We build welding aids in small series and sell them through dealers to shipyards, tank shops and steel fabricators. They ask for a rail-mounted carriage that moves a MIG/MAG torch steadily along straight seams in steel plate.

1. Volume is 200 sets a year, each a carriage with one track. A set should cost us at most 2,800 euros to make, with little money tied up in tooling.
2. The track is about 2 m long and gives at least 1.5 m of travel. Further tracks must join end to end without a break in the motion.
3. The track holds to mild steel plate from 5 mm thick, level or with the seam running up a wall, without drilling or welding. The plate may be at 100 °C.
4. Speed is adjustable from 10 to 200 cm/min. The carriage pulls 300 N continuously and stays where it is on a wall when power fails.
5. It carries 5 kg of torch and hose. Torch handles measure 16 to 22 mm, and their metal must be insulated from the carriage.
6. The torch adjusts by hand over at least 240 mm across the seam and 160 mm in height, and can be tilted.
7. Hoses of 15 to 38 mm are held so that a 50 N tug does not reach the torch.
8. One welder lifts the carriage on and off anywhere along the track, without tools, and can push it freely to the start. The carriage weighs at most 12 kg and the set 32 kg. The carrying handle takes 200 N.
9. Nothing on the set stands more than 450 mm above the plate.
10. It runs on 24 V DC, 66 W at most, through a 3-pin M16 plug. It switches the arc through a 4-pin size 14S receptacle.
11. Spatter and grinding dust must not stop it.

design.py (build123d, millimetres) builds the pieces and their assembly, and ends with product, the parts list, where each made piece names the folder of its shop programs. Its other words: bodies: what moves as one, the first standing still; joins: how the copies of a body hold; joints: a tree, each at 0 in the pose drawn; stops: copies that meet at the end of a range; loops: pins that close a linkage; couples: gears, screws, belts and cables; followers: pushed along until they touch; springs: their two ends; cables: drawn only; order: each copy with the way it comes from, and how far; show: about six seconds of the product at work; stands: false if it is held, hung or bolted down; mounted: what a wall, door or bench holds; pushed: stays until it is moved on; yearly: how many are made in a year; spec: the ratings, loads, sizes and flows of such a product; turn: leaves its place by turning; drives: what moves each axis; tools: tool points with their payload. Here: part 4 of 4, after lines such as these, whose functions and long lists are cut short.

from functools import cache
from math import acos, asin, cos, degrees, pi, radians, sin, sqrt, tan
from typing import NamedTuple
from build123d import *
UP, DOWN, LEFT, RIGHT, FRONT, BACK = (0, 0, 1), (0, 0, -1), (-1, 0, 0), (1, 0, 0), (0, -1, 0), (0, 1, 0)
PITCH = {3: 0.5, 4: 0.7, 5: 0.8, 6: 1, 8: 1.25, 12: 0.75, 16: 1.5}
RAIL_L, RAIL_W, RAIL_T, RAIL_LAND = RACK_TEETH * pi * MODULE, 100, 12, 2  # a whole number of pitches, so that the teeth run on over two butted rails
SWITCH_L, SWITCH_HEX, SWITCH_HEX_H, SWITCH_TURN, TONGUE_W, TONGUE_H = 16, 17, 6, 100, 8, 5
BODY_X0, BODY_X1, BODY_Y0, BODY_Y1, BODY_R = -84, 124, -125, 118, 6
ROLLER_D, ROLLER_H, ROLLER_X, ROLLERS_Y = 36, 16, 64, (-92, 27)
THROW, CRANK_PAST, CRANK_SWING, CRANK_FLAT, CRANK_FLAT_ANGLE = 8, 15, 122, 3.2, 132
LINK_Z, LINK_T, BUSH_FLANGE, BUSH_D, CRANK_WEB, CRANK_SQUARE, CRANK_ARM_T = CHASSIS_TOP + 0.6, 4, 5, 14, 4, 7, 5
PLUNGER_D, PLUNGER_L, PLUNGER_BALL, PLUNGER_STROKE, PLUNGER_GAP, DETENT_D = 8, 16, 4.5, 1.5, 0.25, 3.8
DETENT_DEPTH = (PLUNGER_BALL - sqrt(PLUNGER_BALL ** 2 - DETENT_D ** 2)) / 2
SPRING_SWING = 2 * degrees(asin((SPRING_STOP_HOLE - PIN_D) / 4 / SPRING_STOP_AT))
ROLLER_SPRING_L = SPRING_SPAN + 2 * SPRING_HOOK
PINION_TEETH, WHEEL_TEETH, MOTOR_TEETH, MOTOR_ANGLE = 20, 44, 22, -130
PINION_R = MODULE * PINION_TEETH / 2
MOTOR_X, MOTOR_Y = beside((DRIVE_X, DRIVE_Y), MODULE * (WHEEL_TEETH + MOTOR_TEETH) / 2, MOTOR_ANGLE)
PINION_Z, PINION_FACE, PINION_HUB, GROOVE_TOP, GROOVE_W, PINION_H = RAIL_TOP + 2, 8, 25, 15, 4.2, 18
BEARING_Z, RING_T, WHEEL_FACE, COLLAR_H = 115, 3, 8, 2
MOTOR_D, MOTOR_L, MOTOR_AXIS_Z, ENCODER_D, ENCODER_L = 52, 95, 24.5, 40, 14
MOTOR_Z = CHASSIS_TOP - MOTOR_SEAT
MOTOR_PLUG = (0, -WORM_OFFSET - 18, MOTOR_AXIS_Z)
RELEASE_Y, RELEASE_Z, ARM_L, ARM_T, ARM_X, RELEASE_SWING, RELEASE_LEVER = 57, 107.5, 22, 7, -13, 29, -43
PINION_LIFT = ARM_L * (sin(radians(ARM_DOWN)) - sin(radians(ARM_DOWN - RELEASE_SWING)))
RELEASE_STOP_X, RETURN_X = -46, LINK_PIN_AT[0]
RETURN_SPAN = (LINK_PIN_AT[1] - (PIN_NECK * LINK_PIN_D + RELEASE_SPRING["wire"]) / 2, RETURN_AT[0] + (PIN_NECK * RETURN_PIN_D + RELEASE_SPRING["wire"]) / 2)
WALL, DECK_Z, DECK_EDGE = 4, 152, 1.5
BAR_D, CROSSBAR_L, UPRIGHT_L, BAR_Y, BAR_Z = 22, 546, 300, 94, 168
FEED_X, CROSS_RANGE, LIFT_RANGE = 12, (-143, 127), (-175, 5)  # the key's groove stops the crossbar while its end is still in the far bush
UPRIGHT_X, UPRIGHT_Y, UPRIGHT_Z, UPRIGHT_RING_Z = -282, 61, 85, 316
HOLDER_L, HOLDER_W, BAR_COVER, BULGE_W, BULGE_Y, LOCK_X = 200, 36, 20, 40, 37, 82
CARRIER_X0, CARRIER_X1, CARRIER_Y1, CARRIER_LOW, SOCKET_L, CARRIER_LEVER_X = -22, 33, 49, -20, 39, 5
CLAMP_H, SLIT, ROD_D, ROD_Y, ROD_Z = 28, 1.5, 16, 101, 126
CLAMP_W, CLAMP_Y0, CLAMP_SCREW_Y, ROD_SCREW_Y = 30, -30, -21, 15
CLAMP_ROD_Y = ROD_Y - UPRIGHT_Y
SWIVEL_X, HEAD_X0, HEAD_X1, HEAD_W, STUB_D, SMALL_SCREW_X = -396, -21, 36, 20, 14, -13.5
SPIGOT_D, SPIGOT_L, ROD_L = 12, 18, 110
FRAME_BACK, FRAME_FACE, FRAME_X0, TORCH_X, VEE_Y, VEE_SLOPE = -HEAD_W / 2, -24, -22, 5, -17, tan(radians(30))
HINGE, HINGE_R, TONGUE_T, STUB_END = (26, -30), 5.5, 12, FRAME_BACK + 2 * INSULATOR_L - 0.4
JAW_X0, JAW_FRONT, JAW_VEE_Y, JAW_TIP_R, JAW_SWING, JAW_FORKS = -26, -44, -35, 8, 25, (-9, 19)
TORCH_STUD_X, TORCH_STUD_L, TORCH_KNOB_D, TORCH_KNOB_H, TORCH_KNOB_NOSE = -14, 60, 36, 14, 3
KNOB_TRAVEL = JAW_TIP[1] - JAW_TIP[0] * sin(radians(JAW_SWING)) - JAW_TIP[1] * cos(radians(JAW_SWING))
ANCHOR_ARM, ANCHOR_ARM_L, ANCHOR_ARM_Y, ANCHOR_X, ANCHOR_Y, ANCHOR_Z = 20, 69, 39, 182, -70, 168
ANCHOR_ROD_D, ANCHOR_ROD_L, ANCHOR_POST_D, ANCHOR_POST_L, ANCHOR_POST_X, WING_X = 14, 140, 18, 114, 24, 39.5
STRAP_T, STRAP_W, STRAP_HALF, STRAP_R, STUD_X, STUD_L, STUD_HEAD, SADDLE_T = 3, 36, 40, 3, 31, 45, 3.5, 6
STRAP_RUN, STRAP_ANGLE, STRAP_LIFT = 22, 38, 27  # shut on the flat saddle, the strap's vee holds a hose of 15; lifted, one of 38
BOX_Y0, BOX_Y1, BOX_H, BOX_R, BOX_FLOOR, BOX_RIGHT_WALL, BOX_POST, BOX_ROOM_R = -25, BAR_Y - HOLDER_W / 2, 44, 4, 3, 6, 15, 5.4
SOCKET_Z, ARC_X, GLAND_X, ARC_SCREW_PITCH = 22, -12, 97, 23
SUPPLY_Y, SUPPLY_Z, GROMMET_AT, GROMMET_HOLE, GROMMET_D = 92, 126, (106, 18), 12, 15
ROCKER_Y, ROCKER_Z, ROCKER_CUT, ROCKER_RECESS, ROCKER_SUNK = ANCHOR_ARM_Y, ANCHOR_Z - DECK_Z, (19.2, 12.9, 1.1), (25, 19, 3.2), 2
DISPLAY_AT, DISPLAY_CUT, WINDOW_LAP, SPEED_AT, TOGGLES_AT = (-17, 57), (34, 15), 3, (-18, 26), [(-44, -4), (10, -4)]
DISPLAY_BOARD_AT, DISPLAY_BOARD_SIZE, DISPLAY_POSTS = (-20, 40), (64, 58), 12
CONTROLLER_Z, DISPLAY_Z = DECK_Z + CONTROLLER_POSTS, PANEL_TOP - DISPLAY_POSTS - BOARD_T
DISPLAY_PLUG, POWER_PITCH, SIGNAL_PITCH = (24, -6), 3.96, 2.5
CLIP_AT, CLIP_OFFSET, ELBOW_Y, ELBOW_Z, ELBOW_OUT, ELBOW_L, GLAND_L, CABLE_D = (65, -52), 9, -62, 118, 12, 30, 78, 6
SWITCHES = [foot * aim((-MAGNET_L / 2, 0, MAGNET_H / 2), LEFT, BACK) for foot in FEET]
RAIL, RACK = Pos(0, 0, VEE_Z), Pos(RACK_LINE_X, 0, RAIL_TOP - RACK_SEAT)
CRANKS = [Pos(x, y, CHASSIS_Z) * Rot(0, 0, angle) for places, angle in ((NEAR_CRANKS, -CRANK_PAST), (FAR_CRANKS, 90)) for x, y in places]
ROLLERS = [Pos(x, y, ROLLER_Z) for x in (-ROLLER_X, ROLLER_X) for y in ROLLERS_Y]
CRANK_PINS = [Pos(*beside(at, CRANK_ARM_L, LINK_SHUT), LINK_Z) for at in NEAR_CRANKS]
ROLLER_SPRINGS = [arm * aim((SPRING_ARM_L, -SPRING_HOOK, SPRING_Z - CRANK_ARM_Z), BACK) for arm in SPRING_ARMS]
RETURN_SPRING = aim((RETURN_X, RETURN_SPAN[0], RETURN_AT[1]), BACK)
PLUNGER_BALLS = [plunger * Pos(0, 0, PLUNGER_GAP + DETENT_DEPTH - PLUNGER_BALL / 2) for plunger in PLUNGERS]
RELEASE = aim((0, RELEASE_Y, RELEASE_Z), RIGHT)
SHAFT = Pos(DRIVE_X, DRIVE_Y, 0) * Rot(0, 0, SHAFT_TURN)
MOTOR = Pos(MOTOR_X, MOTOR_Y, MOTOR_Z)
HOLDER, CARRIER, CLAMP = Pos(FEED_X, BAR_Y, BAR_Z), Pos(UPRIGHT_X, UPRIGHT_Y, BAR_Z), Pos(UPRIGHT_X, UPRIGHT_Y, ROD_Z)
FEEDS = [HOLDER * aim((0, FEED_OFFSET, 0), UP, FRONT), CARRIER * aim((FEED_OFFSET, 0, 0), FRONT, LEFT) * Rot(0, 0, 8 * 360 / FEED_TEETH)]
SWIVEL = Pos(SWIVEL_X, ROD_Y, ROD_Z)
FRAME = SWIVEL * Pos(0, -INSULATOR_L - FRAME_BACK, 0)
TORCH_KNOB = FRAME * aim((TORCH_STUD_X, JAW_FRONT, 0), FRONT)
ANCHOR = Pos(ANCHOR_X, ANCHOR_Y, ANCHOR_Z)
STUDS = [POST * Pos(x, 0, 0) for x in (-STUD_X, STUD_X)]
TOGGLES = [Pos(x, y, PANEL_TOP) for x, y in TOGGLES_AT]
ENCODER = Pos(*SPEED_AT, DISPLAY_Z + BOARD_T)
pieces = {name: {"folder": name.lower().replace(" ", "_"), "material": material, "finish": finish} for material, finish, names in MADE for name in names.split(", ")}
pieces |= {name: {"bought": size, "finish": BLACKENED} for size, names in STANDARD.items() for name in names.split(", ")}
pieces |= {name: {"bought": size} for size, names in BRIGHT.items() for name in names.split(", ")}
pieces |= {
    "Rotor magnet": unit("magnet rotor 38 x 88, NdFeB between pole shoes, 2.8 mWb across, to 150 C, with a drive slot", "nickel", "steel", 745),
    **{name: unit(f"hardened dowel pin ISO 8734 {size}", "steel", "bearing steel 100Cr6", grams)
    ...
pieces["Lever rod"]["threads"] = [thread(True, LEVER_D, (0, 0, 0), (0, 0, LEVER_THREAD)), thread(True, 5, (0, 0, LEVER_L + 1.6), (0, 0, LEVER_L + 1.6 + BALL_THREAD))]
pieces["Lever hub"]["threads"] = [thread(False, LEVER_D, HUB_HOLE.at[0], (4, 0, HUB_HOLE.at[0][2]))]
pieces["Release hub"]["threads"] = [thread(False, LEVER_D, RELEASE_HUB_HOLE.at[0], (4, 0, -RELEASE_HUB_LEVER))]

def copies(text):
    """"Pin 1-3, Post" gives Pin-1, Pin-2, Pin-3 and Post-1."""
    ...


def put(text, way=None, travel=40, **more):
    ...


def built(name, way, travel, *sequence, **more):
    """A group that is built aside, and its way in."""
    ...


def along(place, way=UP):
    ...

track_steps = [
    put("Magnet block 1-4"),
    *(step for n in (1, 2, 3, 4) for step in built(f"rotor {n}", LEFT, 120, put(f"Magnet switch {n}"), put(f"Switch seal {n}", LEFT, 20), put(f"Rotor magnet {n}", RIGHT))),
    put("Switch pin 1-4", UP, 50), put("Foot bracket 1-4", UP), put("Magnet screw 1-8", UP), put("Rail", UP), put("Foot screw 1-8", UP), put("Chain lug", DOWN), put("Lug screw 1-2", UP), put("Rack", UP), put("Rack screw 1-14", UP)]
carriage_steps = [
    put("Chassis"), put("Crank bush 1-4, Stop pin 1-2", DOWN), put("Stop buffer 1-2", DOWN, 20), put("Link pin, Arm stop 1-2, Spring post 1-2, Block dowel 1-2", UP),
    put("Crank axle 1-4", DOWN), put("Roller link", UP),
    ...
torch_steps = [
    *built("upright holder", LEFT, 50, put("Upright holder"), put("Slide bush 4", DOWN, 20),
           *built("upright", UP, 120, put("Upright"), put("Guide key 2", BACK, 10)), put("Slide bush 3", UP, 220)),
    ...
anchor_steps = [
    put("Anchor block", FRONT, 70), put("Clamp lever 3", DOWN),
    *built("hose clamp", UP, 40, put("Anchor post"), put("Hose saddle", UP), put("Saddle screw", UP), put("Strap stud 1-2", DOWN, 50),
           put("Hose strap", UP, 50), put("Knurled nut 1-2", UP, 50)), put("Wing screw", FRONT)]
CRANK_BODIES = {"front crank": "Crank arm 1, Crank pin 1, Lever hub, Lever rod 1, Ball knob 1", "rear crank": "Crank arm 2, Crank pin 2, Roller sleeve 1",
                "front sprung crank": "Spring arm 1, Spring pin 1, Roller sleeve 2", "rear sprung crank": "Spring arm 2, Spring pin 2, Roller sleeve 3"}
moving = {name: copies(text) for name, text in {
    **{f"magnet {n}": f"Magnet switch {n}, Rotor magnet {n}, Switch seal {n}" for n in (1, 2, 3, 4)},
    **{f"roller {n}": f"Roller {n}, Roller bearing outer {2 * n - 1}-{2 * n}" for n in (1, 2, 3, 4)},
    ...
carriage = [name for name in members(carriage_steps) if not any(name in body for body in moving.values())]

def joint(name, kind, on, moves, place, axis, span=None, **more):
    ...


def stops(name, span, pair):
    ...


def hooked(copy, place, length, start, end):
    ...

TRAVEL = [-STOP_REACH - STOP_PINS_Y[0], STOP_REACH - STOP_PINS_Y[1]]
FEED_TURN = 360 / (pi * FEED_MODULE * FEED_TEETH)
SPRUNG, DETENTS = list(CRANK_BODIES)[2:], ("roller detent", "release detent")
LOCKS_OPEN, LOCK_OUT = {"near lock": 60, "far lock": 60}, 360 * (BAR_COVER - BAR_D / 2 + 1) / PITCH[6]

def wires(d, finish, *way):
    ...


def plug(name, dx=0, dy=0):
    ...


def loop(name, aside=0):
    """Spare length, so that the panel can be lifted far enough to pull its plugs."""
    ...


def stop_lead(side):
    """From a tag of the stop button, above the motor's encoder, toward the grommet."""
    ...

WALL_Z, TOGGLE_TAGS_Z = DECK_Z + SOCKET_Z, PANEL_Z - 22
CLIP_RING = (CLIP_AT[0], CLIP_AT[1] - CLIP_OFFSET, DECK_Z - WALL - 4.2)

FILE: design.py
# 24 V, 3 A: from the separate supply unit through the supply socket, the latching stop button, two-way plug J1, the 3.15 A fuse and, by the outer pins of three-way plug J2, the power switch, which cuts the drive and both arc relays.
# 5 V, 0.5 A: from the controller's step-down converter, for the processor, the relays, the motor's encoder and the display board.
# Travel motor, 1.8 A and 2.5 A at its limit: H-bridge U3, which loses 1 W and 1.9 W there, plug J3, two cores of the six-core cable.
# Stops: when the motor reaches its limit or its encoder stands, as at an end stop, the processor stops it and opens both arc relays; U3's fault output opens them directly.
# Motor encoder: processor inputs, plug J3, four shielded cores of the same cable.
# Arc start: the dry contacts of relays K1 and K2, plug J4, a four-core cable to the arc socket.
# Arc toggle (test, off, on) and direction toggle (forward, stop, back): processor inputs, plugs J5 and J6, three wires each.
# Display and speed encoder: processor, plug J7, a seven-core cable to the display board.
cables = [
    wires(CABLE_D, "black rubber", (plug("motor"), UP), ((GLAND_X - 6, 4, WALL_Z + 7), (0.4, -1, -0.35)), ((GLAND_X, BOX_Y0 + 6, WALL_Z), FRONT), ((GLAND_X, BOX_Y0 - GLAND_L, WALL_Z), FRONT),
          ((BODY_X1 - 2, BODY_Y0 - 2, WALL_Z - 8), (1, 0, -0.7)), ((BODY_X1 + ELBOW_OUT + 2, BODY_Y0, ELBOW_Z + 22), (0.1, 0.3, -1)), ((BODY_X1 + ELBOW_OUT, ELBOW_Y - ELBOW_L - 8, ELBOW_Z), BACK),
          ((BODY_X1 + ELBOW_OUT, ELBOW_Y - 8, ELBOW_Z), BACK), ((BODY_X1 + ELBOW_OUT - 8, ELBOW_Y, ELBOW_Z), LEFT), ((BODY_X1 - 10, ELBOW_Y, ELBOW_Z), LEFT),
          ((CLIP_RING[0] + 7, *CLIP_RING[1:]), LEFT), ((CLIP_RING[0] - 7, *CLIP_RING[1:]), LEFT),
          ((CLIP_RING[0] - 29, CLIP_RING[1] - 24, CLIP_RING[2] - 4), (-0.3, -1, 0)), ((MOTOR_X + 26, BODY_Y0 + 17, CLIP_RING[2] - 9), LEFT),
          ((MOTOR_X, MOTOR_Y + MOTOR_PLUG[1] - 32, MOTOR_Z + MOTOR_PLUG[2] + 3), BACK), ((MOTOR_X, MOTOR_Y + MOTOR_PLUG[1], MOTOR_Z + MOTOR_PLUG[2]), BACK)),
    wires(1.8, "red plastic", *stop_lead(1), ((GROMMET_AT[0] - 7, GROMMET_AT[1] - 2, DECK_Z - 14), BACK),
          ((GROMMET_AT[0] - 4, SUPPLY_Y - 10, SUPPLY_Z + 4), BACK), ((BODY_X1 - 15, SUPPLY_Y, SUPPLY_Z - 2), RIGHT)),
    *(wires(1.8, finish, *way, ((GROMMET_AT[0] + 1.2 * s, GROMMET_AT[1], DECK_Z - 7), UP),
            ((GROMMET_AT[0] + 1.2 * s, GROMMET_AT[1], DECK_Z + 10), UP), ((BODY_X1 - 27 - 2 * s, GROMMET_AT[1] + 14, WALL_Z + 5), (-0.6, 1, 0)), (plug("supply", 0, s * POWER_PITCH / 2), DOWN))
      for s, finish, way in ((-1, "red plastic", stop_lead(-1)),
                             (1, "blue plastic", [((BODY_X1 - 15, SUPPLY_Y, SUPPLY_Z + 2), LEFT), ((GROMMET_AT[0] - 4, SUPPLY_Y - 10, SUPPLY_Z + 8), FRONT),
                                                  ((GROMMET_AT[0] + 1.2, GROMMET_AT[1] + 12, SUPPLY_Z + 11), FRONT)]))),
    *(wires(1.8, "red plastic", ((BODY_X0 + ROCKER_SUNK + 17.1, ROCKER_Y + 3.5 * s, DECK_Z + ROCKER_Z), RIGHT), ((-42, ROCKER_Y + 10 + 2 * s, WALL_Z + 2), (1, 0.3, 0)),
            ((0, ROCKER_Y + 18 + s, WALL_Z + 3), RIGHT), ((55, ROCKER_Y + 21 + s, WALL_Z + 6), RIGHT),
            (plug("switch", s * POWER_PITCH), DOWN)) for s in (-1, 1)),
    wires(3, "grey plastic", ((ARC_X, BOX_Y0 + 11, WALL_Z), BACK), ((ARC_X, 0, WALL_Z + 1), BACK), (plug("arc"), DOWN)),
    *(wires(1.2, "white plastic", ((x + 9 * k, y, TOGGLE_TAGS_Z), DOWN), *loop(name, 1.5 * k), (plug(name, k * SIGNAL_PITCH), DOWN))
      for name, (x, y) in zip(("arc toggle", "direction"), TOGGLES_AT) for k in (-1, 0, 1)),
    wires(3, "grey plastic", (plug("display"), UP), *loop("display"), ((DISPLAY_BOARD_AT[0] + DISPLAY_PLUG[0], DISPLAY_BOARD_AT[1] + DISPLAY_PLUG[1], DISPLAY_Z), UP)),
    # the cord that keeps the arc socket's cap lies in a loop on the deck
    wires(1.5, "steel", ((ARC_X, BOX_Y0 - 22, WALL_Z), FRONT), ((ARC_X + 14, BOX_Y0 - 38, DECK_Z + 3), (1, -0.4, -0.3)), ((ARC_X + 34, BOX_Y0 - 42, DECK_Z + 1), RIGHT),
          ((ARC_X + 53, BOX_Y0 - 23, DECK_Z + 1), BACK), ((ARC_X + 34, BOX_Y0 - 5, DECK_Z + 1), LEFT), ((ARC_X + ARC_SCREW_PITCH / 2 + 2.5, BOX_Y0 - 2.8, WALL_Z - ARC_SCREW_PITCH / 2), LEFT))]

product = {
    "name": "Rail-guided welding carriage",
    "yearly": 200,
    "pieces": pieces,
    "bodies": {"track": ["Rail-1"], "carriage": carriage, **moving},
    "joins": [[*copies(pair), how] for how, pairs in {
        "press": [*(f"Switch pin {n}, Magnet block {n}" for n in (1, 2, 3, 4)),
                  *(f"{name}, Chassis" for name in ("Stop pin 1", "Stop pin 2", "Link pin", "Block dowel 1", "Block dowel 2", "Arm stop 1", "Arm stop 2", "Spring post 1", "Spring post 2")),
                  *(f"Crank bush {n}, Chassis" for n in (1, 2, 3, 4)), *(f"{name} pin {n}, {name} arm {n}" for name in ("Crank", "Spring") for n in (1, 2)),
                  *(f"Roller bearing outer {n}, Roller {(n + 1) // 2}" for n in range(1, 9)), "Shaft bearing outer 1, Drive block", "Shaft bearing outer 2, Drive block",
                  "Stop buffer 1, Stop pin 1", "Stop buffer 2, Stop pin 2", "Pinion key, Drive shaft", "Wheel key, Drive shaft", "Motor key, Gearmotor output",
                  "Shift pin, Shift arm", "Arm pin, Release shaft", "Release pin, Release shaft", "Return pin, Release shaft",
                  *(f"Controller standoff {n}, Control box" for n in (1, 2, 3, 4)), *(f"Display standoff {n}, Panel" for n in (1, 2, 3, 4)),
                  *(f"Slide bush {n}, {'Crossbar' if n < 3 else 'Upright'} holder" for n in (1, 2, 3, 4)), "Rod pin, Torch rod", "Anchor pin, Anchor rod", "Jaw pin, Torch frame", "Speed knob, Encoder shaft"],
        "glue": ["Window, Panel", *(f"Rotor magnet {n}, Magnet switch {n}" for n in (1, 2, 3, 4))],
        "solder": ["Speed encoder, Display board"], "snap": ["Power switch, Control box"]}.items() for pair in pairs],
    "joints": [
        joint("travel", "slide", "track", "carriage", RAIL, BACK, TRAVEL),
        joint("crossbar", "slide", "carriage", "crossbar", HOLDER, RIGHT, list(CROSS_RANGE), after=LOCKS_OPEN, holds_by=copies("Lock lever 1, Crossbar")),
        joint("upright", "slide", "crossbar", "upright", CARRIER, UP, list(LIFT_RANGE), after={"upright lock": 60}, holds_by=copies("Upright lever, Upright")),
        joint("clamp block", "turn-slide", "upright", "clamp block", CLAMP, UP, {"slide": [-25, BAR_Z + CARRIER_LOW - ROD_Z - CLAMP_H / 2], "turn": [-130, 180]}, holds_by=copies("Clamp block, Upright"), comes_out=True),
        joint("torch rod", "turn-slide", "clamp block", "torch rod", CLAMP * Pos(0, CLAMP_ROD_Y, 0), RIGHT, {"slide": [UPRIGHT_X + CLAMP_W / 2 - SWIVEL_X - HEAD_X1 - ROD_L, UPRIGHT_X - CLAMP_W / 2 - SWIVEL_X - HEAD_X1], "turn": [-180, 180]}, holds_by=copies("Clamp block, Torch rod")),
        joint("torch swivel", "hinge", "torch rod", "torch frame", SWIVEL, BACK, holds_by=copies("Swivel head, Insulating bush 1")),
        joint("torch knob", "screw", "torch frame", "torch knob", TORCH_KNOB * Pos(0, 0, 4), FRONT, [0, 360 * (TORCH_STUD_L + JAW_FRONT - FRAME_BACK + 2) / PITCH[6]], pitch=PITCH[6], comes_out=True),
        joint("torch jaw", "hinge", "torch frame", "jaw", FRAME * Pos(*HINGE, 0), UP, [0, JAW_SWING], after={"torch knob": 360 * KNOB_TRAVEL / PITCH[6]}, holds_by=copies("Torch knob, Torch jaw")),

        joint("anchor block", "turn-slide", "carriage", "anchor block", ANCHOR, BACK, {"slide": [-25, ANCHOR_ARM_Y - ANCHOR_ARM / 2 - ANCHOR_Y - CLAMP_W / 2], "turn": [-80, 180]}, holds_by=copies("Anchor block, Anchor rod"), comes_out=True),
        joint("hose clamp", "turn-slide", "anchor block", "hose clamp", ANCHOR * Pos(ANCHOR_POST_X, 0, 0), UP, {"slide": [CLAMP_H + STUD_HEAD - ANCHOR_POST_L, 5], "turn": [-180, 180]}, holds_by=copies("Anchor block, Anchor post"), comes_out=True),
        *(joint(f"strap nut {n}", "screw", "hose clamp", f"strap nut {n}", STUDS[n - 1] * Pos(0, 0, STUD_L - STRAP_LIFT), UP, [0, 360 * (STUD_L - SADDLE_T - STRAP_T + 1) / PITCH[5]],
                pitch=PITCH[5], comes_out=True) for n in (1, 2)),
        joint("hose strap", "slide", "hose clamp", "strap", STUDS[0] * Pos(0, 0, SADDLE_T + STRAP_T / 2), UP, [0, STRAP_LIFT],
              after={f"strap nut {n}": 360 * STRAP_LIFT / PITCH[5] for n in (1, 2)}, holds_by="load"),  # it lies on the hose
        joint("drive shaft", "hinge", "carriage", "drive shaft", SHAFT * Pos(0, 0, BEARING_Z + 4), UP),
        joint("motor", "hinge", "carriage", "motor", MOTOR * Pos(0, 0, MOTOR_AXIS_Z), UP),
        joint("pinion lift", "slide", "drive shaft", "pinion", SHAFT * Pos(0, 0, PINION_Z + PINION_H / 2), UP, [0, PINION_LIFT]),
        joint("drive release", "hinge", "carriage", "release", RELEASE * Pos(0, 0, RELEASE_STOP_X - 6), LEFT, [0, RELEASE_SWING], holds_by=copies("Plunger ball 2, Shift arm")),
        joint("roller release", "hinge", "carriage", "front crank", CRANKS[0] * Pos(0, 0, 4), UP, [0, CRANK_SWING], holds_by=copies("Plunger ball 1, Roller link")),
        joint("rear crank", "hinge", "carriage", "rear crank", CRANKS[1] * Pos(0, 0, 4), UP),
        joint("link", "hinge", "front crank", "link", CRANK_PINS[0] * Pos(0, 0, LINK_T / 2), UP),
        *(joint(name, "hinge", "carriage", name, crank * Pos(0, 0, 4), UP, [-SPRING_SWING, SPRING_SWING]) for name, crank in zip(SPRUNG, CRANKS[2:])),
        *(joint(name, "slide", "carriage", name, ball, along(ball), [-DETENT_DEPTH - PLUNGER_GAP, PLUNGER_STROKE - DETENT_DEPTH - PLUNGER_GAP]) for name, ball in zip(DETENTS, PLUNGER_BALLS)),
        *(joint(f"roller {n}", "hinge", on, f"roller {n}", ROLLERS[n - 1] * Pos(0, 0, ROLLER_H / 2), UP) for n, on in enumerate(CRANK_BODIES, 1)),
        joint("cross feed", "hinge", "carriage", "cross feed", FEEDS[0] * Pos(0, 0, BAR_COVER), UP),
        joint("lift feed", "hinge", "crossbar", "lift feed", FEEDS[1] * Pos(0, 0, BAR_COVER), FRONT),
        *(joint(name, "screw", "carriage", name, HOLDER * Pos(x, 0, BAR_COVER - 4), UP, [0, LOCK_OUT], pitch=PITCH[6], comes_out=True)
          for name, x in (("near lock", -LOCK_X), ("far lock", LOCK_X))),
        # its handle is lifted and set back to pass the feed knob, and so it too screws right out; the range is one swing of the handle
        joint("upright lock", "screw", "crossbar", "upright lock", CARRIER * Pos(0, 4 - BAR_COVER, 0), FRONT, [0, 60], pitch=PITCH[6]),
        *(joint(name, "hinge", "carriage", name, place * Pos(0, 0, 4.5), RIGHT, [-15, 15]) for name, place in zip(("arc toggle", "direction toggle"), TOGGLES)),
        joint("speed knob", "hinge", "carriage", "speed knob", ENCODER * Pos(0, 0, 7), UP),
        *(joint(f"magnet {n}", "hinge", "track", f"magnet {n}", SWITCHES[n - 1] * Pos(0, 0, -SWITCH_L / 2), RIGHT, [0, SWITCH_TURN], holds_by=copies(f"Switch seal {n}, Magnet block {n}")) for n in (1, 2, 3, 4))],
    "stops": [*stops("travel", TRAVEL[:1], "Stop buffer 1, Stop screw 1"), *stops("travel", TRAVEL[1:], "Stop buffer 2, Stop screw 2"),
              *stops("crossbar", CROSS_RANGE, "Crossbar, Guide key 1"), *stops("upright", LIFT_RANGE, "Upright, Guide key 2"),
              *stops("roller release", (0, CRANK_SWING), "Roller link, Link pin"), *stops("drive release", (0, RELEASE_SWING), "Release pin, Drive block"),
              *(stop for n, name in enumerate(SPRUNG, 1) for stop in stops(name, (-SPRING_SWING, SPRING_SWING), f"Spring arm {n}, Arm stop {n}")),
              *(stop for n in (1, 2, 3, 4) for stop in stops(f"magnet {n}", (0, SWITCH_TURN), f"Magnet switch {n}, Switch pin {n}"))],
    "loops": [{"between": ["link", "rear crank"], "at": list((CRANK_PINS[1] * Pos(0, 0, LINK_T / 2)).position), "axis": list(UP)}],
    "couples": [
        {"follows": "drive shaft", "drive": "travel", "ratio": degrees(1 / PINION_R), "between": copies("Pinion, Rack")},
        {"follows": "motor", "drive": "drive shaft", "ratio": -WHEEL_TEETH / MOTOR_TEETH, "between": copies("Motor gear, Drive wheel")},
        {"follows": "cross feed", "drive": "crossbar", "ratio": FEED_TURN, "between": copies("Feed pinion 1, Crossbar")},
        {"follows": "lift feed", "drive": "upright", "ratio": -FEED_TURN, "between": copies("Feed pinion 2, Upright")},
        *({"follows": f"roller {n}", "drive": "travel", "friction": True, "between": copies(f"Roller {n}, Rail")} for n in (1, 2, 3, 4))],
    "followers": [{"joint": "pinion lift", "between": copies("Pinion, Shift pin"), "pushed": True},
                  *({"joint": name, "between": copies(f"Roller {n}, Rail"), "toward": 1} for n, name in enumerate(SPRUNG, 3)),
                  *({"joint": name, "between": copies(pair), "toward": 1} for name, pair in zip(DETENTS, ("Plunger ball 1, Roller link", "Plunger ball 2, Shift arm")))],
    "springs": [*(hooked(f"Roller spring-{n}", ROLLER_SPRINGS[n - 1], ROLLER_SPRING_L, name, "carriage") for n, name in enumerate(SPRUNG, 1)),
                hooked("Release spring-1", RETURN_SPRING, RETURN_SPAN[1] - RETURN_SPAN[0], "carriage", "release")],
    # through the 2:1 spur pair, 2.3 N m of the gearmotor (1.8 A) gives 300 N at the rack, and 3.4 N m (2.5 A) gives 440 N; 43 rpm gives 200 cm a minute
    # its worm, of 3.4 degrees' lead, locks itself and holds the carriage on a climb
    "drives": [{"joint": "travel", "by": copies("Gearmotor, Gearmotor output"), "rated": 300, "peak": 440, "speed": 33.3}],
    "tools": [{"on": "Torch frame-1", "at": list((FRAME * Pos(TORCH_X, (VEE_Y + JAW_VEE_Y) / 2, 0)).position), "payload_kg": 5}],
    "cables": cables,
    "order": [*carriage_steps, *built("track", FRONT, 1150, *track_steps), put("Stop screw 1-2", UP), *torch_steps, *anchor_steps],
    "show": [{"move": {"near lock": 60, "far lock": 60, "upright lock": 60}, "seconds": 0.3},
             {"move": {"travel": -450, "crossbar": -110}, "seconds": 1.3}, {"move": {"upright": -55, "torch swivel": 35, "torch rod.turn": 12}, "seconds": 1},
             {"move": {"near lock": 0, "far lock": 0, "upright lock": 0, "arc toggle": 15, "direction toggle": -15}, "seconds": 0.3},
             {"move": {"travel": 650}, "seconds": 3.5, "steady": True}],
    "stands": False, "mounted": copies("Magnet block 1-4"),  # the magnets hold it to the steel, level or upright
    "spec": {"grams": 27000, "size": [None, RAIL_L, 379], "volts": 24, "watts": 66,
             "loads": [{"on": "Torch frame-1", "newtons": 50, "way": list(DOWN)}, {"on": "Hose saddle-1", "newtons": 50, "way": list(BACK)},
                       {"on": "Handle bar-1", "newtons": 200, "way": list(UP)}, {"joint": "travel", "newtons": 300}]},
}
